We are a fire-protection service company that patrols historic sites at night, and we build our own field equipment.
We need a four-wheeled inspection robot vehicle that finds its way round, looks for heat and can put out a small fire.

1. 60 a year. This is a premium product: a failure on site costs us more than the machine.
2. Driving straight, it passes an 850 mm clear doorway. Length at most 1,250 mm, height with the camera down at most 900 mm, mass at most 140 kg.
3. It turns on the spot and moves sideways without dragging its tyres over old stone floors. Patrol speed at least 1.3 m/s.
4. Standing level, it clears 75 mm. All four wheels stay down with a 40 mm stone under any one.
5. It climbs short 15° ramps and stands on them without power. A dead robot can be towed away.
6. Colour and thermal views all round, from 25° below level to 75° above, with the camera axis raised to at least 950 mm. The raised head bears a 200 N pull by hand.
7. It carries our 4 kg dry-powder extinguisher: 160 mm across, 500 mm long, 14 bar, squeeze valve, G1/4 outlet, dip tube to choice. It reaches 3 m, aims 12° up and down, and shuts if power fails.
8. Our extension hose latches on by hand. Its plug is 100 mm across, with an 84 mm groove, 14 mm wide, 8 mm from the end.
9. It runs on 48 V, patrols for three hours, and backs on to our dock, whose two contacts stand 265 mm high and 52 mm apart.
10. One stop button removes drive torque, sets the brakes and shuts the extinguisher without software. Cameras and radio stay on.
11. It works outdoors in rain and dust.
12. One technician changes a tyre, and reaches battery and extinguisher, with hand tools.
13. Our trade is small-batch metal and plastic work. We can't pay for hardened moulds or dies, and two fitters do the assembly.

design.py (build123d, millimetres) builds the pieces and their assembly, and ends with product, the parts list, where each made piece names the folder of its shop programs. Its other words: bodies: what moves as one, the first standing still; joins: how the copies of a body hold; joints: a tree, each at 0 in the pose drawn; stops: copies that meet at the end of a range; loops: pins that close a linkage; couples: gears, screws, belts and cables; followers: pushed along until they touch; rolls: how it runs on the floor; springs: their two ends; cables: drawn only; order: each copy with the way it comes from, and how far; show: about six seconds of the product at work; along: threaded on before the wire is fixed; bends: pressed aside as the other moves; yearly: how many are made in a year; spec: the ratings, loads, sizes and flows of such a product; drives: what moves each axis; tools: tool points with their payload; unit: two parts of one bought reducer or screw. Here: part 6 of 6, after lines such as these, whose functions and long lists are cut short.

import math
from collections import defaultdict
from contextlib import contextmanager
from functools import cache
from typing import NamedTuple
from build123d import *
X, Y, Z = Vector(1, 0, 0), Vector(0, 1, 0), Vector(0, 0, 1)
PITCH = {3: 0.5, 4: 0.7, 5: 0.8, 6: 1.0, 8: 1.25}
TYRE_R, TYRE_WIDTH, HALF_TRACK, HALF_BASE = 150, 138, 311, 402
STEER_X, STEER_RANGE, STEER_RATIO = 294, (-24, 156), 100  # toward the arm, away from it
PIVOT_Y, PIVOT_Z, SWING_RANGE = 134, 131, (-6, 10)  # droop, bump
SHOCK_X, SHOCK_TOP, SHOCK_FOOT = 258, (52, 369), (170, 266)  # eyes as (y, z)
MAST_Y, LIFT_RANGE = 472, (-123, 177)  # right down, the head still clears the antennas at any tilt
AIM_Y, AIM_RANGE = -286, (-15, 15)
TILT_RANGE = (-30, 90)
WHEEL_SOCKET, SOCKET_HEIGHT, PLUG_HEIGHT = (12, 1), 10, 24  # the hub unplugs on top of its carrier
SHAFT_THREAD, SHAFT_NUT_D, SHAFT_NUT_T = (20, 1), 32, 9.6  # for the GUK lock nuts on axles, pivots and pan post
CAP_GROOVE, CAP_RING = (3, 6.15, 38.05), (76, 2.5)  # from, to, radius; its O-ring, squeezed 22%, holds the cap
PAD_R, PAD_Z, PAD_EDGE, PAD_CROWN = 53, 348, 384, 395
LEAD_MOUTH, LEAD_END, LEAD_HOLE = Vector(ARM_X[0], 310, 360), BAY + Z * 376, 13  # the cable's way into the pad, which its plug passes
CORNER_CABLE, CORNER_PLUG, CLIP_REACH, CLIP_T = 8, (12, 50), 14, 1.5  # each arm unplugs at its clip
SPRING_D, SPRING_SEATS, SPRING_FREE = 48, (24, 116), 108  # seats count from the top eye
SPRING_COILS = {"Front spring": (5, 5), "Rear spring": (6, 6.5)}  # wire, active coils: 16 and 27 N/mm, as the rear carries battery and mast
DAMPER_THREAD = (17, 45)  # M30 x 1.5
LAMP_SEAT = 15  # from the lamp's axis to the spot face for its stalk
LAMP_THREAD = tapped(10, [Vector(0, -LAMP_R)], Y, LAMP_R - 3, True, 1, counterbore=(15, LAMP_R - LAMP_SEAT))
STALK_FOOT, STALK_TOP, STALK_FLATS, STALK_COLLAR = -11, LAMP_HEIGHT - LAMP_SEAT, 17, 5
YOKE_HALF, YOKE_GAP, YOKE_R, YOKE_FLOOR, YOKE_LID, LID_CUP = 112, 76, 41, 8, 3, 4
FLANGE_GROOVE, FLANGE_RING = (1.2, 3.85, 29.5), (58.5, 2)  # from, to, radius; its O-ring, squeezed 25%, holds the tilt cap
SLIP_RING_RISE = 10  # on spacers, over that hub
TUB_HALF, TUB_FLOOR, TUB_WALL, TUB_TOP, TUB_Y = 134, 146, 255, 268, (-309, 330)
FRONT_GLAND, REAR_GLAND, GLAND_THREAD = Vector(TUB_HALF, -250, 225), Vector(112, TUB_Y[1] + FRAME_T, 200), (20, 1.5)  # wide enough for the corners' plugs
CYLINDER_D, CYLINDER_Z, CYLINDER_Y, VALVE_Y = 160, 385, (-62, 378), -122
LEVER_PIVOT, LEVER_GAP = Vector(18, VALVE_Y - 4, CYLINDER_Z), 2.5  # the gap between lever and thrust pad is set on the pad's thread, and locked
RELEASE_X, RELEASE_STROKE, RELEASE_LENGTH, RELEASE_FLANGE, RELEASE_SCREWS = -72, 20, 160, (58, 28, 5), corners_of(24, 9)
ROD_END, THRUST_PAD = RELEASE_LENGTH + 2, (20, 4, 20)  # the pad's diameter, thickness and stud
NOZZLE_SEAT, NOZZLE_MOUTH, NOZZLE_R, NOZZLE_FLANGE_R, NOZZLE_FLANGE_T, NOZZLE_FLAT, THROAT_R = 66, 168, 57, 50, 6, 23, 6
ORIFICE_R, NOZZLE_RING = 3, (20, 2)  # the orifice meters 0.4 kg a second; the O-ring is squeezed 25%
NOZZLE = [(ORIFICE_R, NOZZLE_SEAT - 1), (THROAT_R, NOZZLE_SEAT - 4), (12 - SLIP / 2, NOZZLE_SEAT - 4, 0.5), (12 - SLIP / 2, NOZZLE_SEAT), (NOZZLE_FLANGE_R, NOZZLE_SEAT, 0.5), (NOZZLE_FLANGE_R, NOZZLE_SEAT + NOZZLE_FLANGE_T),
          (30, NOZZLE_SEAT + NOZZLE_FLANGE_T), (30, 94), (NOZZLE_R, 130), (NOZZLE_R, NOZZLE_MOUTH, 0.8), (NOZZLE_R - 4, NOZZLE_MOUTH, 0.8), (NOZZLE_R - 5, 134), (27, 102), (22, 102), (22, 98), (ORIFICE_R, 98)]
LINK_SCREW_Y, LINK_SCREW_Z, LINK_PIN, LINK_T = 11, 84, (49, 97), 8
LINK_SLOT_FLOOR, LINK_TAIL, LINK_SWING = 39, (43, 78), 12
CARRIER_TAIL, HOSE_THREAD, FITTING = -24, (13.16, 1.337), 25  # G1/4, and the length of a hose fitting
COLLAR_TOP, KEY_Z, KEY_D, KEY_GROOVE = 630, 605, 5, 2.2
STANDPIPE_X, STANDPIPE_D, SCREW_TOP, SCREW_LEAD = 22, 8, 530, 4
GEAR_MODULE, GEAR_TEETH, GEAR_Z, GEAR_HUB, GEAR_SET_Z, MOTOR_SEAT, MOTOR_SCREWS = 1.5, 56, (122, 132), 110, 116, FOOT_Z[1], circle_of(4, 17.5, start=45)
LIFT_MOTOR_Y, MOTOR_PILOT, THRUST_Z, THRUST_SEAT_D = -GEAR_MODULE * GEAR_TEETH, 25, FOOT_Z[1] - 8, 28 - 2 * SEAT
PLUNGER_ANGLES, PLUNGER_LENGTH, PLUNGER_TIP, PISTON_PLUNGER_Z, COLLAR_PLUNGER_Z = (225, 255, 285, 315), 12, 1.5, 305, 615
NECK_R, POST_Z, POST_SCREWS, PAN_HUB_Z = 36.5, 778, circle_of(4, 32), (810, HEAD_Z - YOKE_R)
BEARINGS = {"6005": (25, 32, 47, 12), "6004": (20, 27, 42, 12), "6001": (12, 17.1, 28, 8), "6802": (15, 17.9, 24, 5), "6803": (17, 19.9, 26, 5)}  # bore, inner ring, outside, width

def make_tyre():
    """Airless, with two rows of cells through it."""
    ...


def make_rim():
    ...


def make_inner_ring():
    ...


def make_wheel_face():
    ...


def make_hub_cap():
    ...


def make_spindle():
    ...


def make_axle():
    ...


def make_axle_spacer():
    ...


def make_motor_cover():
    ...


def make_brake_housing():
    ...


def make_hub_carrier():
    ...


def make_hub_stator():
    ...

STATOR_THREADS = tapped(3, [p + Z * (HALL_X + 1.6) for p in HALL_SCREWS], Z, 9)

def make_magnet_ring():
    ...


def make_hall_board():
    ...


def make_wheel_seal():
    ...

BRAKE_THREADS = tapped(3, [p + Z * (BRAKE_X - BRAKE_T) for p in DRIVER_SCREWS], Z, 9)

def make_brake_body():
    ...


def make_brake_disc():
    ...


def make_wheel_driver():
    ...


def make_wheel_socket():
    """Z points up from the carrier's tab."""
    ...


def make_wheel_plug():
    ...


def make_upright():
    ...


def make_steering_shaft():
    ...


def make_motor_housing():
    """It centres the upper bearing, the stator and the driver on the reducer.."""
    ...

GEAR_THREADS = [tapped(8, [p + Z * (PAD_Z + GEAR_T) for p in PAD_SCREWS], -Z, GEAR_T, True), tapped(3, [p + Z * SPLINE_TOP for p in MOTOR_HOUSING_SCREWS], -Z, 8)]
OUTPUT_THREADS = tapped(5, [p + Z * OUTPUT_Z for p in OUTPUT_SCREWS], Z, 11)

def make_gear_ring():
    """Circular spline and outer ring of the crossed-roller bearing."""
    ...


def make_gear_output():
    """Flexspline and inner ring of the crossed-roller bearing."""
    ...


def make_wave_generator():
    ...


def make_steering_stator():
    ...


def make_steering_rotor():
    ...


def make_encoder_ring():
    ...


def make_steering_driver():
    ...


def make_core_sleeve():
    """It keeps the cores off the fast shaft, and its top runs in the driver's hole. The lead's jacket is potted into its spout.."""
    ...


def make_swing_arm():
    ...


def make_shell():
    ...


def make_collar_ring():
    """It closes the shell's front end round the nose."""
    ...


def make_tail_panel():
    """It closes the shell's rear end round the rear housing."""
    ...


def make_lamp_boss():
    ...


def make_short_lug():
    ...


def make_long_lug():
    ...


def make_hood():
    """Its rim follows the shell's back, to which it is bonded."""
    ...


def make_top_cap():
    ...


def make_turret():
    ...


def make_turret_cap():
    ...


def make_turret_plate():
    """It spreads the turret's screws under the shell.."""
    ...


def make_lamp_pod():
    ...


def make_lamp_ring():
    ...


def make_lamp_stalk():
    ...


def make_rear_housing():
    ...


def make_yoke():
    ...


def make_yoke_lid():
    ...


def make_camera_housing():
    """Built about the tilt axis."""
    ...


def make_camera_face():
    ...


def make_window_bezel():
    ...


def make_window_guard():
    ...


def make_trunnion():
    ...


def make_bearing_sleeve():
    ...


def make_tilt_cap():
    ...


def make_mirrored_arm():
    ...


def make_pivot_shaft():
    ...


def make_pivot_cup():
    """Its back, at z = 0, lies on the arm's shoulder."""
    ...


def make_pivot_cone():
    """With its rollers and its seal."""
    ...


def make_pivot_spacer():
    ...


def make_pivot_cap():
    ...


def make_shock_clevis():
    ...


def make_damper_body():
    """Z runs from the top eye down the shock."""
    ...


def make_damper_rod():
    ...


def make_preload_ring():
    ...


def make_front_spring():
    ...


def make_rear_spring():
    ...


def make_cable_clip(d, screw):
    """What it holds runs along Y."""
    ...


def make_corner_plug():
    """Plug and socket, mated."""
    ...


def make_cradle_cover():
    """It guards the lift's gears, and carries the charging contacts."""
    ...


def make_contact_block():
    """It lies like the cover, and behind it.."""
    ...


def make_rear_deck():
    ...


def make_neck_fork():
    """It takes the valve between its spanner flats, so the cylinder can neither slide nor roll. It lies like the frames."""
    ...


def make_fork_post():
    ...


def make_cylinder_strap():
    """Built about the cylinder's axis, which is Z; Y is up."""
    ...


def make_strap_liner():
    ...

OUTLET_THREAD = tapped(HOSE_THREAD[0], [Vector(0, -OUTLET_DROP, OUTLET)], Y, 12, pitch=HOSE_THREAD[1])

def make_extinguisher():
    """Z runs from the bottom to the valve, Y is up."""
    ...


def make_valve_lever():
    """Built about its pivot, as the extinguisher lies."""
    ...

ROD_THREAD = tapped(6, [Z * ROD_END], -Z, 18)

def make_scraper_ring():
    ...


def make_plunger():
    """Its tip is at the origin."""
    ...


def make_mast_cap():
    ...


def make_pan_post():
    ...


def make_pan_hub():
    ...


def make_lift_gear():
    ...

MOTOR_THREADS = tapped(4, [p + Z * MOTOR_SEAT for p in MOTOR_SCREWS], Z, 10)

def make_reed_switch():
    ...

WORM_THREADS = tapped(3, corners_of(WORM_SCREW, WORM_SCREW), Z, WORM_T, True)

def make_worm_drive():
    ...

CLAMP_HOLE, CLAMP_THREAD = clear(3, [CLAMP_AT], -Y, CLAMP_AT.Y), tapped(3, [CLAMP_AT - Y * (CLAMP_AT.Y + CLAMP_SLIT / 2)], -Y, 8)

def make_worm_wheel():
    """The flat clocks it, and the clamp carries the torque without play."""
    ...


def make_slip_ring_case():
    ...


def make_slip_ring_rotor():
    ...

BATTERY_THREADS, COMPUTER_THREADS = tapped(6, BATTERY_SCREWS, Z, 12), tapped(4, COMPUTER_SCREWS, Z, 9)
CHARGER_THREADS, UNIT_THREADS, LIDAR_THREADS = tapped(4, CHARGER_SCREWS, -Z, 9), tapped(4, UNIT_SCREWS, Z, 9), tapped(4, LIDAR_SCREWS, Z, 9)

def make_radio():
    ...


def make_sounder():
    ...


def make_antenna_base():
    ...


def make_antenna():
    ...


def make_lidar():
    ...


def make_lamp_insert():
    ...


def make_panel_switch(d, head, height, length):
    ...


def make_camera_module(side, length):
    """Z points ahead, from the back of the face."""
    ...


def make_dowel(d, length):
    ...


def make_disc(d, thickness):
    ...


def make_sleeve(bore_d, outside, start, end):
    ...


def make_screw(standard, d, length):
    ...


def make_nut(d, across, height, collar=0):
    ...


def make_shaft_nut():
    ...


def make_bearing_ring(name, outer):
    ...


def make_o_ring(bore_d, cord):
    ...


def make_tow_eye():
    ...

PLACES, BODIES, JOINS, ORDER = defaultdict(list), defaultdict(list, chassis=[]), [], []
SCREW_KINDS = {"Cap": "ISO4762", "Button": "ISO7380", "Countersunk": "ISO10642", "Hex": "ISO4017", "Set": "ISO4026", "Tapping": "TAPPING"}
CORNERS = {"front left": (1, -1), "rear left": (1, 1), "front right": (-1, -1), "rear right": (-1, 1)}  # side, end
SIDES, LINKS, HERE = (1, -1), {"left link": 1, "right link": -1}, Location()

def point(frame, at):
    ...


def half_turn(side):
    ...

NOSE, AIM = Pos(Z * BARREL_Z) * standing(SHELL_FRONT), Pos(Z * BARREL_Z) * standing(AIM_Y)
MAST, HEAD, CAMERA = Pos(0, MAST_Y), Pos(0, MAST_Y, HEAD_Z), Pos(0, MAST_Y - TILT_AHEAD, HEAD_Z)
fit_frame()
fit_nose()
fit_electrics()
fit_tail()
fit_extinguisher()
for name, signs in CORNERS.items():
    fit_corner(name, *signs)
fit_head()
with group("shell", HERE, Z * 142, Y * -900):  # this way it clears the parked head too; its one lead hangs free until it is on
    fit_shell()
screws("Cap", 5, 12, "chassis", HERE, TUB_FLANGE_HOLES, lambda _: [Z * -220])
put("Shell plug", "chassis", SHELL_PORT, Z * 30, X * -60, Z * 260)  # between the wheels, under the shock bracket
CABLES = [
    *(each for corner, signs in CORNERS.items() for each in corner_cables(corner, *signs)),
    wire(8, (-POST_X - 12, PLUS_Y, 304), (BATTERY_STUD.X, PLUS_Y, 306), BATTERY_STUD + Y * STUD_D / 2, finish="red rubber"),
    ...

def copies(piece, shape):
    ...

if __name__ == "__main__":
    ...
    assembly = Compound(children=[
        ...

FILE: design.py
        *copies("Guide pin", make_dowel(KEY_D, 16)),  # Guide pin
        *copies("Plunger", make_plunger()),  # Plunger
        *copies("Scraper ring", make_scraper_ring()),  # Scraper ring
        *copies("Mast cap", make_mast_cap()),  # Mast cap
        *copies("Lift gear", make_lift_gear()),  # Lift gear
        *copies("Reed switch", make_reed_switch()),  # Reed switch
        *copies("Cradle cover", make_cradle_cover()),  # Cradle cover
        *copies("Contact block", make_contact_block()),  # Contact block
        *copies("Tow eye", make_tow_eye()),  # Tow eye
        *copies("Rear deck", make_rear_deck()),  # Rear deck
        *copies("Radio", make_radio()),  # Radio
        *copies("Sounder", make_sounder()),  # Sounder
        *copies("Rear housing", make_rear_housing()),  # Rear housing
        *copies("Antenna", make_antenna()),  # Antenna
        *copies("Antenna base", make_antenna_base()),  # Antenna base
        *copies("Stop button", make_panel_switch(22, 40, 28, 22)),  # Stop button
        *copies("Stop button nut", make_nut(22, 26, 5)),  # Stop button nut
        *copies("Push button", make_panel_switch(16, 16, 6, 20)),  # Push button
        *copies("Push button nut", make_nut(16, 19, 3)),  # Push button nut
        *copies("Charging socket", make_panel_switch(16, 20, 12, 20)),  # Charging socket
        *copies("Charging socket nut", make_nut(16, 19, 3)),  # Charging socket nut
        *copies("Dock receiver", make_panel_switch(18, 18, 10, 22)),  # Dock receiver
        *copies("Short lug", make_short_lug()),  # Short lug
        *copies("Insert", make_sleeve(5, 6, -8, 0)),  # Insert
        *copies("Key switch", make_panel_switch(16, 16, 10, 28)),  # Key switch
        *copies("Key switch nut", make_nut(16, 19, 3)),  # Key switch nut
        *copies("Fork post", make_fork_post()),  # Fork post
        *copies("Neck fork", make_neck_fork()),  # Neck fork
        *copies("Extinguisher", make_extinguisher()),  # Extinguisher
        *copies("Valve lever", make_valve_lever()),  # Valve lever
        *copies("Cylinder strap", make_cylinder_strap()),  # Cylinder strap
        *copies("Strap liner", make_strap_liner()),  # Strap liner
        *copies("Pivot shaft", make_pivot_shaft()),  # Pivot shaft
        *copies("Mirrored arm", make_mirrored_arm()),  # Mirrored arm
        *copies("Pivot cup", make_pivot_cup()),  # Pivot cup
        *copies("Pivot cone", make_pivot_cone()),  # Pivot cone
        *copies("Pivot spacer", make_pivot_spacer()),  # Pivot spacer
        *copies("Shock clevis", make_shock_clevis()),  # Shock clevis
        *copies("Cable clip", make_cable_clip(CORNER_PLUG[0], 4)),  # Cable clip
        *copies("Corner plug", make_corner_plug()),  # Corner plug
        *copies("Motor housing", make_motor_housing()),  # Motor housing
        *copies("Steering stator", make_steering_stator()),  # Steering stator
        *copies("Steering driver", make_steering_driver()),  # Steering driver
        *copies("Cable seal", make_sleeve(CORNER_CABLE + 0.2, LEAD_HOLE + 0.8, 0, 12)),  # Cable seal
        *copies("Gear ring", make_gear_ring()),  # Gear ring
        *copies("Gear output", make_gear_output()),  # Gear output
        *copies("Steering shaft", make_steering_shaft()),  # Steering shaft
        *copies("Wave generator", make_wave_generator()),  # Wave generator
        *copies("Steering rotor", make_steering_rotor()),  # Steering rotor
        *copies("Upright", make_upright()),  # Upright
        *copies("Core sleeve", make_core_sleeve()),  # Core sleeve
        *copies("Encoder ring", make_encoder_ring()),  # Encoder ring
        *copies("Shaft nut", make_shaft_nut()),  # Shaft nut
        *copies("Pivot cap", make_pivot_cap()),  # Pivot cap
        *copies("Damper body", make_damper_body()),  # Damper body
        *copies("Damper rod", make_damper_rod()),  # Damper rod
        *copies("Front spring", make_front_spring()),  # Front spring
        *copies("Preload ring", make_preload_ring()),  # Preload ring
        *copies("Spindle", make_spindle()),  # Spindle
        *copies("Hub stator", make_hub_stator()),  # Hub stator
        *copies("Hall board", make_hall_board()),  # Hall board
        *copies("Axle", make_axle()),  # Axle
        *copies("Axle spacer", make_axle_spacer()),  # Axle spacer
        *copies("Encoder magnet", make_disc(6, 5)),  # Encoder magnet
        *copies("Motor cover", make_motor_cover()),  # Motor cover
        *copies("Rim", make_rim()),  # Rim
        *copies("Magnet ring", make_magnet_ring()),  # Magnet ring
        *copies("Tyre", make_tyre()),  # Tyre
        *copies("Wheel face", make_wheel_face()),  # Wheel face
        *copies("Hub cap", make_hub_cap()),  # Hub cap
        *copies("Hub cap seal", make_o_ring(*CAP_RING)),  # Hub cap seal
        *copies("Inner ring", make_inner_ring()),  # Inner ring
        *copies("Wheel seal", make_wheel_seal()),  # Wheel seal
        *copies("Hub carrier", make_hub_carrier()),  # Hub carrier
        *copies("Wheel socket", make_wheel_socket()),  # Wheel socket
        *copies("Wheel plug", make_wheel_plug()),  # Wheel plug
        *copies("Brake body", make_brake_body()),  # Brake body
        *copies("Brake disc", make_brake_disc()),  # Brake disc
        *copies("Wheel driver", make_wheel_driver()),  # Wheel driver
        *copies("Brake housing", make_brake_housing()),  # Brake housing
        *copies("Swing arm", make_swing_arm()),  # Swing arm
        *copies("Rear spring", make_rear_spring()),  # Rear spring
        *copies("Pan post", make_pan_post()),  # Pan post
        *copies("Pan hub", make_pan_hub()),  # Pan hub
        *copies("Yoke", make_yoke()),  # Yoke
        *copies("Worm drive", make_worm_drive()),  # Worm drive
        *copies("Worm wheel", make_worm_wheel()),  # Worm wheel
        *copies("Slip ring spacer", make_sleeve(3.2, 6, -SLIP_RING_RISE, 0)),  # Slip ring spacer
        *copies("Slip ring case", make_slip_ring_case()),  # Slip ring case
        *copies("Slip ring rotor", make_slip_ring_rotor()),  # Slip ring rotor
        *copies("Camera housing", make_camera_housing()),  # Camera housing
        *copies("Bearing sleeve", make_bearing_sleeve()),  # Bearing sleeve
        *copies("Camera face", make_camera_face()),  # Camera face
        *copies("Window bezel", make_window_bezel()),  # Window bezel
        *copies("Glass window", make_disc(54, 3)),  # Glass window
        *copies("Colour camera", make_camera_module(44, 60)),  # Colour camera
        *copies("Germanium window", make_disc(54, 3)),  # Germanium window
        *copies("Thermal camera", make_camera_module(44, 28)),  # Thermal camera
        *copies("Window guard", make_window_guard()),  # Window guard
        *copies("Trunnion", make_trunnion()),  # Trunnion
        *copies("Tilt cap seal", make_o_ring(*FLANGE_RING)),  # Tilt cap seal
        *copies("Tilt cap", make_tilt_cap()),  # Tilt cap
        *copies("Yoke lid", make_yoke_lid()),  # Yoke lid
        *copies("Shell", make_shell()),  # Shell
        *copies("Long lug", make_long_lug()),  # Long lug
        *copies("Collar ring", make_collar_ring()),  # Collar ring
        *copies("Tail panel", make_tail_panel()),  # Tail panel
        *copies("Hood", make_hood()),  # Hood
        *copies("Top cap", make_top_cap()),  # Top cap
        *copies("Turret", make_turret()),  # Turret
        *copies("Lidar", make_lidar()),  # Lidar
        *copies("Turret cap", make_turret_cap()),  # Turret cap
        *copies("Turret plate", make_turret_plate()),  # Turret plate
        *copies("Lamp boss", make_lamp_boss()),  # Lamp boss
        *copies("Lamp pod", make_lamp_pod()),  # Lamp pod
        *copies("Lamp stalk", make_lamp_stalk()),  # Lamp stalk
        *copies("Lamp insert", make_lamp_insert()),  # Lamp insert
        *copies("Lamp ring", make_lamp_ring()),  # Lamp ring
        *copies("Bearing 6001 inner ring", make_bearing_ring("6001", False)),  # Bearing 6001 inner ring
        *copies("Bearing 6001 outer ring", make_bearing_ring("6001", True)),  # Bearing 6001 outer ring
        *copies("Bearing 6004 inner ring", make_bearing_ring("6004", False)),  # Bearing 6004 inner ring
        *copies("Bearing 6004 outer ring", make_bearing_ring("6004", True)),  # Bearing 6004 outer ring
        *copies("Bearing 6005 inner ring", make_bearing_ring("6005", False)),  # Bearing 6005 inner ring
        *copies("Bearing 6005 outer ring", make_bearing_ring("6005", True)),  # Bearing 6005 outer ring
        *copies("Bearing 6802 inner ring", make_bearing_ring("6802", False)),  # Bearing 6802 inner ring
        *copies("Bearing 6802 outer ring", make_bearing_ring("6802", True)),  # Bearing 6802 outer ring
        *copies("Bearing 6803 inner ring", make_bearing_ring("6803", False)),  # Bearing 6803 inner ring
        *copies("Bearing 6803 outer ring", make_bearing_ring("6803", True)),  # Bearing 6803 outer ring
        *copies("Button screw M3x8", make_screw("ISO7380", 3, 8)),  # Button screw M3x8
        *copies("Button screw M3x12", make_screw("ISO7380", 3, 12)),  # Button screw M3x12
        *copies("Button screw M3x25", make_screw("ISO7380", 3, 25)),  # Button screw M3x25
        *copies("Button screw M4x6", make_screw("ISO7380", 4, 6)),  # Button screw M4x6
        *copies("Button screw M4x10", make_screw("ISO7380", 4, 10)),  # Button screw M4x10
        *copies("Button screw M4x16", make_screw("ISO7380", 4, 16)),  # Button screw M4x16
        *copies("Button screw M4x25", make_screw("ISO7380", 4, 25)),  # Button screw M4x25
        *copies("Button screw M4x40", make_screw("ISO7380", 4, 40)),  # Button screw M4x40
        *copies("Button screw M5x10", make_screw("ISO7380", 5, 10)),  # Button screw M5x10
        *copies("Button screw M5x12", make_screw("ISO7380", 5, 12)),  # Button screw M5x12
        *copies("Button screw M5x16", make_screw("ISO7380", 5, 16)),  # Button screw M5x16
        *copies("Button screw M6x12", make_screw("ISO7380", 6, 12)),  # Button screw M6x12
        *copies("Button screw M8x45", make_screw("ISO7380", 8, 45)),  # Button screw M8x45
        *copies("Cap screw M3x12", make_screw("ISO4762", 3, 12)),  # Cap screw M3x12
        *copies("Cap screw M3x16", make_screw("ISO4762", 3, 16)),  # Cap screw M3x16
        *copies("Cap screw M3x20", make_screw("ISO4762", 3, 20)),  # Cap screw M3x20
        *copies("Cap screw M4x8", make_screw("ISO4762", 4, 8)),  # Cap screw M4x8
        *copies("Cap screw M4x10", make_screw("ISO4762", 4, 10)),  # Cap screw M4x10
        *copies("Cap screw M4x12", make_screw("ISO4762", 4, 12)),  # Cap screw M4x12
        *copies("Cap screw M4x16", make_screw("ISO4762", 4, 16)),  # Cap screw M4x16
        *copies("Cap screw M4x30", make_screw("ISO4762", 4, 30)),  # Cap screw M4x30
        *copies("Cap screw M5x10", make_screw("ISO4762", 5, 10)),  # Cap screw M5x10
        *copies("Cap screw M5x12", make_screw("ISO4762", 5, 12)),  # Cap screw M5x12
        *copies("Cap screw M5x14", make_screw("ISO4762", 5, 14)),  # Cap screw M5x14
        *copies("Cap screw M5x16", make_screw("ISO4762", 5, 16)),  # Cap screw M5x16
        *copies("Cap screw M5x20", make_screw("ISO4762", 5, 20)),  # Cap screw M5x20
        *copies("Cap screw M5x30", make_screw("ISO4762", 5, 30)),  # Cap screw M5x30
        *copies("Cap screw M5x40", make_screw("ISO4762", 5, 40)),  # Cap screw M5x40
        *copies("Cap screw M5x45", make_screw("ISO4762", 5, 45)),  # Cap screw M5x45
        *copies("Cap screw M6x30", make_screw("ISO4762", 6, 30)),  # Cap screw M6x30
        *copies("Cap screw M6x80", make_screw("ISO4762", 6, 80)),  # Cap screw M6x80
        *copies("Cap screw M8x16", make_screw("ISO4762", 8, 16)),  # Cap screw M8x16
        *copies("Cap screw M8x30", make_screw("ISO4762", 8, 30)),  # Cap screw M8x30
        *copies("Countersunk screw M4x12", make_screw("ISO10642", 4, 12)),  # Countersunk screw M4x12
        *copies("Countersunk screw M4x16", make_screw("ISO10642", 4, 16)),  # Countersunk screw M4x16
        *copies("Hex screw M5x16", make_screw("ISO4017", 5, 16)),  # Hex screw M5x16
        *copies("Lock nut M4", make_nut(4, 7, 3.2, 1.8)),  # Lock nut M4
        *copies("Lock nut M5", make_nut(5, 8, 4.7, 1.5)),  # Lock nut M5
        *copies("Lock nut M8", make_nut(8, 13, 6.8, 2.4)),  # Lock nut M8
        *copies("Nut M6", make_nut(6, 10, 3.2)),  # Nut M6
        *copies("Nut M8", make_nut(8, 13, 4)),  # Nut M8
        *copies("Nut M10", make_nut(10, 16, 5)),  # Nut M10
        *copies("Nut M12", make_nut(12, 18, 6)),  # Nut M12
        *copies("Nut M18", make_nut(18, 24, 4)),  # Nut M18
        *copies("Set screw M5x10", make_screw("ISO4026", 5, 10)),  # Set screw M5x10
        *copies("Tapping screw 2.9x9.5", make_screw("TAPPING", 2.9, 9.5)),  # Tapping screw 2.9x9.5
        *copies("Tapping screw 4.2x13", make_screw("TAPPING", 4.2, 13)),  # Tapping screw 4.2x13
        *copies("Tapping screw 4.2x16", make_screw("TAPPING", 4.2, 16)),  # Tapping screw 4.2x16
        *copies("Tapping screw 4.2x19", make_screw("TAPPING", 4.2, 19)),  # Tapping screw 4.2x19
    ])

# ---------------------------------------------------------------- product

AL, AL_SHEET, AL_STRONG, STEEL, SHAFT_STEEL, STAINLESS, NYLON = "aluminium 6061-T6", "aluminium 5052-H32", "aluminium 7075-T6", "steel C45", "alloy steel 42CrMo4", "stainless steel 304", "PA12"
BODY_PAINT, ARM_PAINT, SILVER, BLACK, ANODISED = "#8fa3b3 paint", "#33474f paint", "#b8c2c8 paint", "#17191b paint", "#17191b anodised"
MADE = {
    (AL_SHEET, BLACK): ["Tub", "Front bulkhead", "Middle frame", "Rear bulkhead", "Left cradle", "Right cradle", "Rear deck", "Aim bracket", "Frame stay", "Splash plate", "Service plate", "Cradle cover"],
    (AL_SHEET, "aluminium"): ["Turret plate", "Box lid", "Neck fork", "Standpipe"],
    (AL, ANODISED): ["Pivot beam", "Shock bracket", "Shock clevis", "Pivot cap", "Preload ring", "Upright", "Hub carrier", "Brake housing", "Motor cover", "Mast foot", "Outer tube", "Inner tube", "Mast cap", "Pan hub",
                                       "Window bezel", "Trunnion", "Tilt cap", "Lamp ring"],
    (AL_STRONG, ANODISED): ["Pan post"],
    (AL, "aluminium"): ["Spindle", "Rim", "Motor housing", "Nozzle carrier", "Fork post", "Lamp stalk", "Nozzle", "Link block", "Bearing sleeve"],
    (AL, SILVER): ["Wheel face", "Hub cap", "Inner ring", "Top cap"],
    (AL, BODY_PAINT): ["Lamp pod"],
    ("aluminium A356", ARM_PAINT): ["Swing arm", "Mirrored arm"],
    (SHAFT_STEEL, "blackened steel"): ["Pivot shaft", "Axle", "Steering shaft"],
    (STEEL, "blackened steel"): ["Pivot spacer", "Axle spacer"],
    (STEEL, "zinc steel"): ["Lift gear"],
    (STAINLESS, "stainless steel"): ["Nozzle link", "Link spring", "Cylinder strap", "Window guard"],
    ("spring steel", BLACK): list(SPRING_COILS),
    ("acetal (POM)", "black plastic"): ["Mast collar", "Scraper ring", "Piston", "Aim bush"],
    ("ABS V0", BODY_PAINT): ["Shell", "Collar ring", "Tail panel", "Lamp boss"],
    ("ABS", "black plastic"): ["Short lug", "Long lug"],
    (NYLON, BODY_PAINT): ["Nose ring", "Rear housing", "Hood", "Turret", "Turret cap"],
    (NYLON, BLACK): ["Core sleeve", "Contact block", "Board box", "Nose liner", "Yoke", "Yoke lid", "Camera housing", "Camera face"],
    ("FR4", "green plastic"): ["Power board", "Release board", "Hall board"],
}

STANDARD = {"Insert": "INSERT M5x8", "Magnet": "MAGNET 6x3", **{piece: "ORING {}x{}".format(*size) for piece, size in (("Nozzle seal", NOZZLE_RING), ("Hub cap seal", CAP_RING), ("Tilt cap seal", FLANGE_RING))},
            "Aim pin": "ISO2338 10x44", "Guide pin": "ISO2338 5x16",
            "Nut M12": "ISO4035 M12x1", "Nut M10": "ISO4035 M10x1", "Nut M8": "ISO4035 M8", "Nut M6": "ISO4035 M6", "Lock nut M8": "ISO7040 M8", "Lock nut M5": "ISO7040 M5", "Lock nut M4": "ISO10511 M4",
            **{f"Bearing {size} {ring} ring": f"BEARING {size}" for size in BEARINGS for ring in ("inner", "outer")},  # all with two rubber seals
            **{piece: f"{SCREW_KINDS[piece.split()[0]]} {piece.split()[2]}" for piece in PLACES if piece.split()[0] in SCREW_KINDS}}


def female(*groups):
    return [{"male": False, "d": holes.d, "pitch": holes.pitch, "from": at, "to": at + holes.along * holes.depth} for holes in groups for at in holes.at]


def thread(male, d, pitch, start, end):
    return [{"male": male, "d": d, "pitch": pitch, "from": Z * start, "to": Z * end}]


def unit(name, material, finish, *parts):
    """The parts of a bought unit: each its name, grams and threads."""
    return {piece: {"bought": name, "material": material, "finish": finish, "grams": grams, **({"threads": threads[0]} if threads else {})} for piece, grams, *threads in parts}


BOUGHT = {
    **unit("airless tyre 300 x 138, microcellular", "rubber", "#2b2b2d rubber", ("Tyre", 2700)),
    **unit("radial shaft seal 160 x 180 x 10, NBR", "rubber NBR", "black rubber", ("Wheel seal", 70)),
    **unit("frameless outer-rotor motor 48 V 250 W, 12 N m, 27 slots, 30 poles", "steel", "copper", ("Hub stator", 1500, female(STATOR_THREADS))),
    **unit("frameless outer-rotor motor 48 V 250 W, 12 N m, 27 slots, 30 poles", "steel", "steel", ("Magnet ring", 650)),
    **unit("spring-applied brake 48 V 20 W, 20 N m, with hand release cam and release monitor switch", "steel", "zinc steel", ("Brake body", 920, female(BRAKE_THREADS)), ("Brake disc", 80)),
    **unit("round servo driver 48 V, 60 V at most, 20 A, with on-axis encoder, safe torque off, a potential-free parking contact and a brake monitor input, CAN", "FR4", "green plastic", ("Wheel driver", 90)),
    # the reducer is ordered with six M8 in its outer ring, where the catalogue has more and smaller screws
    **unit("flat strain wave reducer size 20, 100:1, 28 N m, 57 N m peak, with sealed crossed-roller bearing for a tilting moment of 187 N m running and 770 N m static", "steel", "steel", ("Gear ring", 480, female(*GEAR_THREADS)),
           ("Gear output", 390, female(OUTPUT_THREADS)), ("Wave generator", 70)),
    **unit("frameless motor 50 x 8, 48 V 70 W, 0.3 N m", "steel", "copper", ("Steering stator", 70), ("Steering rotor", 20)),
    **unit("round servo driver 48 V, 60 V at most, 5 A, with off-axis multi-turn absolute encoder, safe torque off and 20 A push-in feed-through terminals, CAN", "FR4", "green plastic", ("Steering driver", 25)),
    **unit("M12 x 1 hybrid power socket, front mount, 16 A, 20 A peak, with four signal pins, IP67", "brass", "chrome", ("Wheel socket", 12, thread(True, *WHEEL_SOCKET, 0, -8) + thread(True, *WHEEL_SOCKET, SOCKET_HEIGHT, 3.5))),
    **unit("M12 x 1 hybrid power plug, moulded on its lead, keyed, IP67", "PA6", "black plastic", ("Wheel plug", 12, thread(False, *WHEEL_SOCKET, 3.5, SOCKET_HEIGHT))),
    **unit("in-line hybrid plug and socket 12 x 50, moulded on their leads, keyed, 20 A, IP67", "PA6", "black plastic", ("Corner plug", 15)),
    **unit("diametrically magnetised disc 6 x 5", "steel", "chrome", ("Encoder magnet", 1)),
    **unit("self-locking shaft nut GUK M20 x 1, 32 x 9.6, nylon insert", "steel", "zinc steel", ("Shaft nut", 32, thread(False, *SHAFT_THREAD, 0, SHAFT_NUT_T))),
    **unit("tapered roller bearing 32005, 25 x 47 x 15, with lip seal, greased, static rating 32 kN", "steel", "steel", ("Pivot cup", 39), ("Pivot cone", 76)),
    **unit("magnetic encoder ring 16 x 26", "steel", "dark grey plastic", ("Encoder ring", 5)),
    **unit("oil damper for a coil-over shock, 170 between eyes, stroke 35, M30 x 1.5 body, with end buffers", "aluminium", ANODISED, ("Damper body", 150, thread(True, 30, 1.5, *DAMPER_THREAD)), ("Damper rod", 130)),
    **unit("slit cable bush for a 12 mm hole", "rubber EPDM", "black rubber", ("Cable bush", 0.4)),
    **unit("blanking plug for an 8 mm hole", "rubber EPDM", "black rubber", ("Blanking plug", 0.4)),
    **unit("conduit end bush for a bore of 6 mm", "rubber EPDM", "black rubber", ("Pipe bush", 0.1)),
    **unit("split sealing grommet for a 20 mm hole and a 5 mm cable", "rubber EPDM", "black rubber", ("Split grommet", 2.5)),
    **unit("slit sealing sleeve for a 13 mm hole and an 8 mm cable", "rubber EPDM", "black rubber", ("Cable seal", 1.2)),
    **unit("split cable entry strip, eight membrane ways for 3 to 8 mm, IP65", "rubber EPDM", "black rubber", ("Entry strip", 15)),
    **unit("self-adhesive EPDM foam strip 6 x 3", "foam", "black rubber", ("Box gasket", 2)),
    **unit("rolling boot for a 70 mm hole and a 50 mm shaft", "silicone", "black rubber", ("Nozzle boot", 7)),
    **unit("oval grommet for a slot 48 x 18", "rubber EPDM", "black rubber", ("Frame grommet", 4)),
    **unit("self-adhesive EPDM foam strip 16 x 5", "foam", "black rubber", ("Strap liner", 3)),
    **unit("cable gland M20 x 1.5 with a slit insert for 8 mm, IP68", "PA6", "black plastic", ("Cable gland", 9, thread(True, *GLAND_THREAD, 0, -9))),
    **unit("gland lock nut M20 x 1.5", "PA6", "black plastic", ("Gland nut", 2, thread(False, *GLAND_THREAD, 0, 6))),
    **unit("nylon cable clip for 12 mm", "PA6", "black plastic", ("Cable clip", 2)),
    **unit("nylon cable clip for 8 mm", "PA6", "black plastic", ("Loop clip", 1.5)),
    **unit("shoulder screw ISO 7379 10 x 30, M8, 12.9", "steel", "blackened steel", ("Shoulder screw", 33, thread(True, 8, PITCH[8], -43, -30))),
    **unit("eye bolt DIN 580 M8", "steel", "zinc steel", ("Tow eye", 50, thread(True, 8, PITCH[8], 0, -13))),
    **unit("spring plunger M8 x 12 with acetal ball, 30 N", "stainless steel", "stainless steel", ("Plunger", 3, thread(True, 8, PITCH[8], PLUNGER_TIP, PLUNGER_TIP + PLUNGER_LENGTH))),
    **unit("thrust pad 20 with M6 x 20 stud", "steel", "zinc steel", ("Thrust pad", 14, thread(True, 6, PITCH[6], -THRUST_PAD[1] - THRUST_PAD[2], -THRUST_PAD[1]))),
    **unit("LiFePO4 battery 48 V 30 Ah, 15 cells, 54.8 V full, with 60 A fuse, booted terminals and a management board that reports charge, current and temperature on CAN, IP67", "ABS", "#27405c plastic",
           ("Battery", 14000, female(BATTERY_THREADS))),
    **unit("battery isolator 58 V 100 A, front mount, lockable knob, booted studs, IP67", "PA6", "red plastic", ("Isolator", 110)),
    **unit("sealed fuse box for two 58 V blade fuses, 10 A and 15 A, with a minus stud, IP67", "PA6", "black plastic", ("Fuse box", 40, female(UNIT_THREADS))),
    **unit("flat braking resistor 3.3 ohm 200 W, 1 kW for 10 s, aluminium case, IP65", "aluminium", ANODISED, ("Braking resistor", 280)),
    **unit("M12 x 1 Y-coded hybrid socket, front mount, Ethernet and four pins of 6 A, IP67", "brass", "chrome", ("Shell socket", 12, thread(True, *WHEEL_SOCKET, 0, -8) + thread(True, *WHEEL_SOCKET, SOCKET_HEIGHT, 3.5))),
    **unit("M12 x 1 Y-coded hybrid plug, angled, moulded on its lead, IP67", "PA6", "black plastic", ("Shell plug", 12, thread(False, *WHEEL_SOCKET, 3.5, SOCKET_HEIGHT))),
    **unit("potted cable splitter with adhesive base, IP67", "PA6", "black plastic", ("Splitter", 15)),
    **unit("fanless industrial computer 24 V 35 W with three CAN ports, a 24 V outlet fused at 1.5 A and four Ethernet ports, two with PoE, IP65", "aluminium", "dark grey paint", ("Computer", 1400, female(COMPUTER_THREADS))),
    **unit("potted DC-DC converter 48 V to 24 V 240 W with on/off input, IP67", "aluminium", "aluminium", ("Converter", 300)),
    **unit("sealed DC contactor 48 V 100 A with mirror contact and booted studs", "PA6", "black plastic", ("Contactor", 250)),
    **unit("inertial measurement unit, USB, IP67", "aluminium", "#c0281e paint", ("Inertial unit", 35)),
    **unit("docking contact plate, two poles, 58 V 15 A, dead unless docked, with a signal contact that closes when docked", "PA6", "copper", ("Charging plate", 180, female(CHARGER_THREADS))),
    **unit("4G and Wi-Fi router, PoE, 8 W", "aluminium", "dark grey paint", ("Radio", 250, female(UNIT_THREADS))),
    **unit("sounder 24 V 3 W", "ABS", "black plastic", ("Sounder", 70, female(UNIT_THREADS))),
    **unit("whip antenna, bulkhead mount M8", "ABS", "#1d2a33 plastic", ("Antenna", 15)),
    **unit("whip antenna, bulkhead mount M8", "brass", "chrome", ("Antenna base", 10, thread(True, 8, 1.25, 0, -12))),
    **unit("emergency stop button 22 mm, two break contacts for 48 V 3 A, IP65", "PA6", "red plastic", ("Stop button", 45, thread(True, 22, 1, 0, -16)), ("Stop button nut", 3, thread(False, 22, 1, 0, 5))),
    **unit("push button 16 mm, 48 V 3 A, IP67", "PA6", "black plastic", ("Push button", 12, thread(True, 16, 1, 0, -14)), ("Push button nut", 2, thread(False, 16, 1, 0, 3))),
    **unit("charging socket 16 mm, two poles, 58 V 15 A, touch-proof, with cap, IP67", "PA6", "black plastic", ("Charging socket", 15, thread(True, 16, 1, 0, -14)), ("Charging socket nut", 2, thread(False, 16, 1, 0, 3))),
    **unit("infrared docking beacon receiver M18 x 1, 24 V, IP67", "ABS", "black plastic", ("Dock receiver", 15, thread(True, 18, 1, 0, -22))),
    **unit("key switch 16 mm, 48 V 3 A", "zinc", "chrome", ("Key switch", 30, thread(True, 16, 1, 0, -16)), ("Key switch nut", 3, thread(False, 16, 1, 0, 3))),
    **unit("2D lidar, 360 degrees, PoE, 5 W", "aluminium", "black plastic", ("Lidar", 330, female(LIDAR_THREADS))),
    **unit("LED lamp insert with lens 24 V 5 W", "glass", "white plastic", ("Lamp insert", 45)),
    **unit("ultrasonic sensor M12 x 1, 24 V", "brass", "#35a596 plastic", ("Proximity sensor", 25, thread(True, 12, 1, 8, -40))),
    **unit("laser range sensor M18 x 1, 24 V", "ABS", "black plastic", ("Range sensor", 35, thread(True, 18, 1, 0, -26))),
    **unit("sensor nut M18 x 1, 24 across flats", "brass", "chrome", ("Nut M18", 8, thread(False, 18, 1, 0, 4))),
    **unit("dry-powder extinguisher 4 kg, 160 across, bent dip tube for lying use, with self-closing squeeze valve, G1/4 outlet and a gauge with pressure switch", "steel", "#c0281e paint",
           ("Extinguisher", 6500, female(OUTLET_THREAD)), ("Valve lever", 30)),
    **unit("swivel hose fitting G1/4 with captive seal, crimped on the hose", "brass", "brass", ("Hose fitting", 35, thread(True, *HOSE_THREAD, 0, -10))),
    **unit("spring-return ball screw actuator 24 V 20 W, 300 N, stroke 20, retracts without power", "aluminium", "aluminium", ("Release actuator", 480), ("Release rod", 80, female(ROD_THREAD))),
    **unit("worm-geared servo 24 V 10 W, 5 N m, CAN", "aluminium", "black plastic", ("Aim servo", 320), ("Aim shaft", 50)),
    **unit("planetary gear motor 42 mm, 24 V 40 W, 450 rpm, 0.9 N m, with encoder under a sealed cap, IP65", "steel", "zinc steel", ("Lift motor", 520, female(MOTOR_THREADS)), ("Lift motor shaft", 60)),
    **unit("lead screw Tr16 x 4 with machined end and bronze flange nut", "steel", "steel", ("Lead screw", 615), ("Lead nut", 100)),
    **unit("large washer ISO 7093 M4, 4.3 x 12 x 1, A2", "stainless steel", "stainless steel", ("Retaining washer", 0.8)),
    **unit("reed switch 24 V", "PA6", "black plastic", ("Reed switch", 4)),
    **unit("hollow-shaft worm gearbox 80:1, 2.5 N m, with clamp hub, spring-loaded worm, closed-loop stepper 24 V 10 W and home sensor", "aluminium", "dark grey paint", ("Worm drive", 300, female(WORM_THREADS)),
           ("Worm wheel", 75, female(CLAMP_THREAD))),
    **unit("spacer sleeve 3.2 x 6 x 10", "aluminium", "aluminium", ("Slip ring spacer", 0.6)),
    **unit("capsule slip ring, 12 ways, 2 A, Ethernet", "PA6", "black plastic", ("Slip ring case", 20), ("Slip ring rotor", 8)),
    **unit("zoom camera module 24 V 4 W", "aluminium", "black plastic", ("Colour camera", 200)),
    **unit("thermal camera module 24 V 2 W", "aluminium", "black plastic", ("Thermal camera", 110)),
    **unit("toughened glass window 54 x 3", "glass", "clear", ("Glass window", 17)),
    **unit("germanium window 54 x 3", "glass", "#22262a plastic", ("Germanium window", 37)),
}
PLANNED = {"Lamp pod": female(LAMP_THREAD._replace(at=[Y * -LAMP_SEAT], depth=LAMP_SEAT - 7)), "Lamp stalk": thread(True, 10, 1, STALK_TOP, STALK_TOP + 8) + thread(True, 10, 1, STALK_FOOT, -1.5)}


def hinge(name, on, moves, at, axis, **more):
    return {"name": name, "type": "hinge", "on": on, "moves": moves, "at": Vector(at), "axis": axis, **more}


def slide(name, on, moves, at, axis, **more):
    return {**hinge(name, on, moves, at, axis, **more), "type": "slide"}


def drive(joint, fixed, moving, rated, peak, speed, **more):
    return {"joint": joint, "by": [fixed, moving], "rated": rated, "peak": peak, "speed": speed, **more}


JOINTS, STOPS, LOOPS, COUPLES, SPRINGS, DRIVES = [], [], [], [], [], []
for n, (name, (side, end)) in enumerate(CORNERS.items(), 1):
    top, foot = (Vector(side * SHOCK_X, end * y, z) for y, z in (SHOCK_TOP, SHOCK_FOOT))
    down, pad, steering_axis = (foot - top).normalized(), (side * STEER_X, end * HALF_BASE, PAD_Z), Z * -side * end
    JOINTS += [hinge(f"{name} swing", "chassis", f"{name} arm", (side * SHOCK_X, end * PIVOT_Y, PIVOT_Z), X * end, range=SWING_RANGE),
               hinge(f"{name} steering", f"{name} arm", f"{name} upright", pad, steering_axis, range=STEER_RANGE),
               hinge(f"{name} steering rotor", f"{name} arm", f"{name} steering rotor", pad, steering_axis),
               hinge(f"{name} wheel", f"{name} upright", f"{name} wheel", (side * HALF_TRACK, end * HALF_BASE, TYRE_R), X),
               hinge(f"{name} shock", "chassis", f"{name} damper", top, X * end),
               slide(f"{name} stroke", f"{name} damper", f"{name} damper rod", top, down)]
    STOPS += [{"joint": f"{name} swing", "at": at, "between": [f"Damper rod-{n}", f"Damper body-{n}"]} for at in SWING_RANGE]
    LOOPS.append({"between": [f"{name} damper rod", f"{name} arm"], "at": foot, "axis": X})
    COUPLES.append({"follows": f"{name} steering rotor", "drive": f"{name} steering", "ratio": -STEER_RATIO, "between": [f"Wave generator-{n}", f"Gear output-{n}"], "unit": True})
    SPRINGS.append({"copy": f"{'Rear' if end > 0 else 'Front'} spring-{1 if side > 0 else 2}", "from": [f"{name} damper", top + down * SPRING_SEATS[0]], "to": [f"{name} damper rod", top + down * SPRING_SEATS[1]]})
    DRIVES += [drive(f"{name} wheel", f"Hub stator-{n}", f"Magnet ring-{n}", 12, 30, 570, brake=True), drive(f"{name} steering", f"Steering stator-{n}", f"Steering rotor-{n}", 22, 54, 120)]
for n, (name, side) in enumerate(LINKS.items(), 1):
    flank = AIM * half_turn(side)
    JOINTS.append(hinge(name, "nozzle", name, point(flank, (LINK_PIN[0], 0, LINK_PIN[1])), Z * side, range=(0, LINK_SWING)))
    STOPS += [{"joint": name, "at": at, "between": [f"Nozzle link-{n}", other]} for at, other in ((0, "Nozzle-1"), (LINK_SWING, f"Link block-{n}"))]
    SPRINGS.append({"copy": f"Link spring-{n}", "from": ["nozzle", point(flank, (NOZZLE_FLAT, 0, LINK_SCREW_Z))], "to": [name, point(flank, (LINK_TAIL[0], 0, LINK_SCREW_Z))]})


def all_steer(angle):
    return {f"{name} steering": angle for name in CORNERS}


product = {
    "name": "Four-wheeled fire-patrol and inspection robot",
    "yearly": 60,
    "pieces": {
        **{piece: {"folder": piece.lower().replace(" ", "_"), "material": material, "finish": finish, **({"threads": PLANNED[piece]} if piece in PLANNED else {})} for (material, finish), pieces in MADE.items() for piece in pieces},
        **{piece: {"bought": name, **({"finish": "stainless steel"} if name.startswith("ISO") else {})} for piece, name in STANDARD.items()},
        **BOUGHT,
    },
    "bodies": dict(BODIES),
    # Screws in metal get threadlocker. Hub flanges, reducers, turret, yoke lid and camera face are bedded in liquid gasket, which is no piece
    "joins": JOINS,
    "joints": [
        slide("lift", "chassis", "mast", (0, MAST_Y, KEY_Z), Z, range=LIFT_RANGE),
        hinge("lead screw", "chassis", "lead screw", (0, MAST_Y, THRUST_Z), Z),
        hinge("lift motor", "chassis", "lift motor", (0, MAST_Y + LIFT_MOTOR_Y, MOTOR_SEAT), Z),
        hinge("pan", "mast", "yoke", (0, MAST_Y, PAN_HUB_Z[1]), Z),
        hinge("tilt", "yoke", "camera", CAMERA.position, -X, range=TILT_RANGE),
        hinge("aim", "chassis", "nozzle", AIM.position, -X, range=AIM_RANGE),
        slide("release", "chassis", "release rod", (RELEASE_X, TUB_Y[0] + RELEASE_LENGTH, CYLINDER_Z), Y, range=(0, RELEASE_STROKE)),
        hinge("valve", "chassis", "valve lever", LEVER_PIVOT, -Z, range=(0, 14)),
        *JOINTS,
    ],
    "stops": [*STOPS, {"joint": "lift", "at": LIFT_RANGE[0], "between": ["Piston-1", "Mast foot-1"]}, {"joint": "lift", "at": LIFT_RANGE[1], "between": ["Inner tube-1", "Guide pin-1"]},
              *({"joint": "release", "at": at, "between": ["Release rod-1", "Release actuator-1"]} for at in (0, RELEASE_STROKE))],
    "loops": LOOPS,
    "couples": [*COUPLES, {"follows": "lead screw", "drive": "lift", "ratio": -360 / SCREW_LEAD, "between": ["Lead screw-1", "Lead nut-1"], "unit": True},
                {"follows": "lift motor", "drive": "lead screw", "ratio": -1, "between": ["Lift gear-2", "Lift gear-1"]}],
    "followers": [{"joint": "valve", "between": ["Valve lever-1", "Thrust pad-1"], "toward": -1}],  # the valve's own spring brings its lever back
    "springs": SPRINGS,
    "bends": [["Nozzle boot-1", "Nozzle carrier-1"]],
    "rolls": {"along": -Y, "wheels": [[f"{name} wheel", f"Tyre-{n}"] for n, name in enumerate(CORNERS, 1)]},
    "drives": [*DRIVES, drive("lift", "Lift motor-1", "Lift motor shaft-1", 400, 550, 30), drive("pan", "Worm wheel-1", "Worm drive-1", 2.5, 4, 40), drive("tilt", "Worm wheel-2", "Worm drive-2", 2.5, 4, 30),
               drive("aim", "Aim servo-1", "Aim shaft-1", 5, 8, 15), drive("release", "Release actuator-1", "Release rod-1", 300, 400, 15)],
    "tools": [{"on": "Nozzle-1", "at": point(AIM, Z * NOZZLE_MOUTH), "payload_kg": 0}],  # its load is the 4 kg of powder, which count in the extinguisher's mass
    # Rails. 48 V: the battery (30 Ah, 60 A fuse), which tells the computer its charge, current and temperature by CAN. All that it feeds lies behind the isolator. Beside that, the fuse box gives 15 A to the docking plate
    #   and the charging socket, and 10 A to the tap, which through 7.5 A and 3 A fuses on the power board feeds the converter, which the key switches on, and the stop circuit.
    # 48 V for the drives, 60 A: through two contactors in series to two M5 terminals of the power board, with a 15 A fuse for each corner. From 56.4 V the board's chopper, which lives on this rail, puts the braking
    #   resistor across it: 960 W at most, whether the contactors are open or the battery refuses charge.
    # Stop: each of the button's two contacts holds one relay and one contactor, one on plus and one on minus, so a short between them blows the fuse. This held pair, 2 A, also runs to every corner, and is the only supply
    #   of the brake coils and of the drivers' torque-off inputs: a stop closes the brakes and takes the torque off by its wires alone. The reset button precharges the rail and pulls the relays in again, but only if both
    #   mirror contacts say that the contactors had opened. No button frees the brakes: for towing, each is freed at its wheel with a key, and its monitor switch then keeps the robot from driving.
    #   Each wire of the pair leaves the power board through a diode, so that no current runs backward through the corners from one channel's coils to the other's.
    # 24 V, 10 A: the converter, for computer and cameras (1.5 A fuse) and for lamps, sounder and sensors (2 A fuse), which stay on in a stop. 24 V for the drives, 5 A: from it through both stop relays, for lift and release,
    #   whose bridges limit their current, for aim (1.5 A fuse) and for pan and tilt (1.5 A fuse); in a stop the release actuator springs back, so the valve shuts. 5 V, 0.3 A: the release board's own regulator.
    #   PoE: the computer, for lidar and router.
    # Each corner: one 8 mm cable (48 V, CAN and the stop pair) from the power board to the plug on the arm, and on to the steering driver, which reads the ring on its motor's shaft and has the stator's leads soldered in;
    #   from its terminals a 6 mm lead through the hollow shaft to the wheel's plug, and on to the wheel driver, which reads the axle's magnet and has leads to the hub motor (5 mm) and the Hall board. The stop pair's plus
    #   goes straight to the brake's coil (2 mm); the 3 mm lead brings the coil's other end to the driver's parking contact, and so to the pair's minus, and carries the monitor switch.
    # Release board: bridges for the lift motor (with its encoder) and the release actuator, switches for the three lamps and the sounder, inputs for the two reed switches, the three nose sensors, the two rear sensors,
    #   the dock's beacon, the docking plate's signal contact, the extinguisher's pressure switch and the stop, and 24 V and CAN for the aim servo. A TVS array guards CAN at its two plugs.
    #   The enable lead, to the stop relays on the power board, has a three-way plug at each end; the converter's lead has a two-way plug. The release actuator and the lift motor each have a latching plug that fits no other outlet.
    # Shell: lamps and lidar meet in the splitter, and one 7 mm lead ends in the plug on the service plate; unscrewed through the right window, it lifts off with the shell.
    # Head: one 5 mm cable (both 24 V rails, CAN and Ethernet) up the standpipe, the retractile lead and the pan post to the slip ring; it is threaded on the bench, before its plugs go on.
    #   From there leads go to the pan drive, and through the right trunnion to both cameras and the tilt drive. The inertial unit hangs on the computer's USB, and the antennas on the router.
    "cables": CABLES,
    "order": ORDER,
    "show": [
        {"move": {"roll": 500, "lift": 60}, "seconds": 1.5},
        {"move": {"lift": LIFT_RANGE[1], "pan": 70, "tilt": 35, **all_steer(90)}, "seconds": 2},
        {"move": {"pan": -40, "tilt": -20, **all_steer(0)}, "seconds": 1.5},
        {"light": True, "seconds": 0.3},
        {"move": {"pan": 0, "aim": 12, "release": RELEASE_STROKE}, "seconds": 1},
        {"move": {"aim": -12}, "seconds": 0.8},
        {"move": {"aim": 0, "release": 0, "lift": 0, "tilt": 0, "roll": 0}, "seconds": 1.5},
    ],
    "spec": {"grams": 110000, "volts": 48,
             "flows": [{"of": "nitrogen with dry powder", "bar": 14, "in": point(AIM, Z * (CARRIER_TAIL - 22)), "out": point(AIM, Z * (NOZZLE[-1][1] - 3)), "bore": 2 * ORIFICE_R}],
             # a kerb drives the left front shock home; a hand pulls the head aside; the extinguisher's pressure stands in the nozzle
             "loads": [{"on": "Shock bracket-1", "newtons": 1300, "way": Vector(0, SHOCK_FOOT[0] - SHOCK_TOP[0], SHOCK_TOP[1] - SHOCK_FOOT[1]).normalized(), "at": Vector(SHOCK_X, -SHOCK_TOP[0], SHOCK_TOP[1])},
                       {"on": "Yoke-1", "newtons": 200, "way": X, "at": point(HEAD, X * -YOKE_HALF)}, {"in": "Nozzle carrier-1", "bar": 14}]},
}
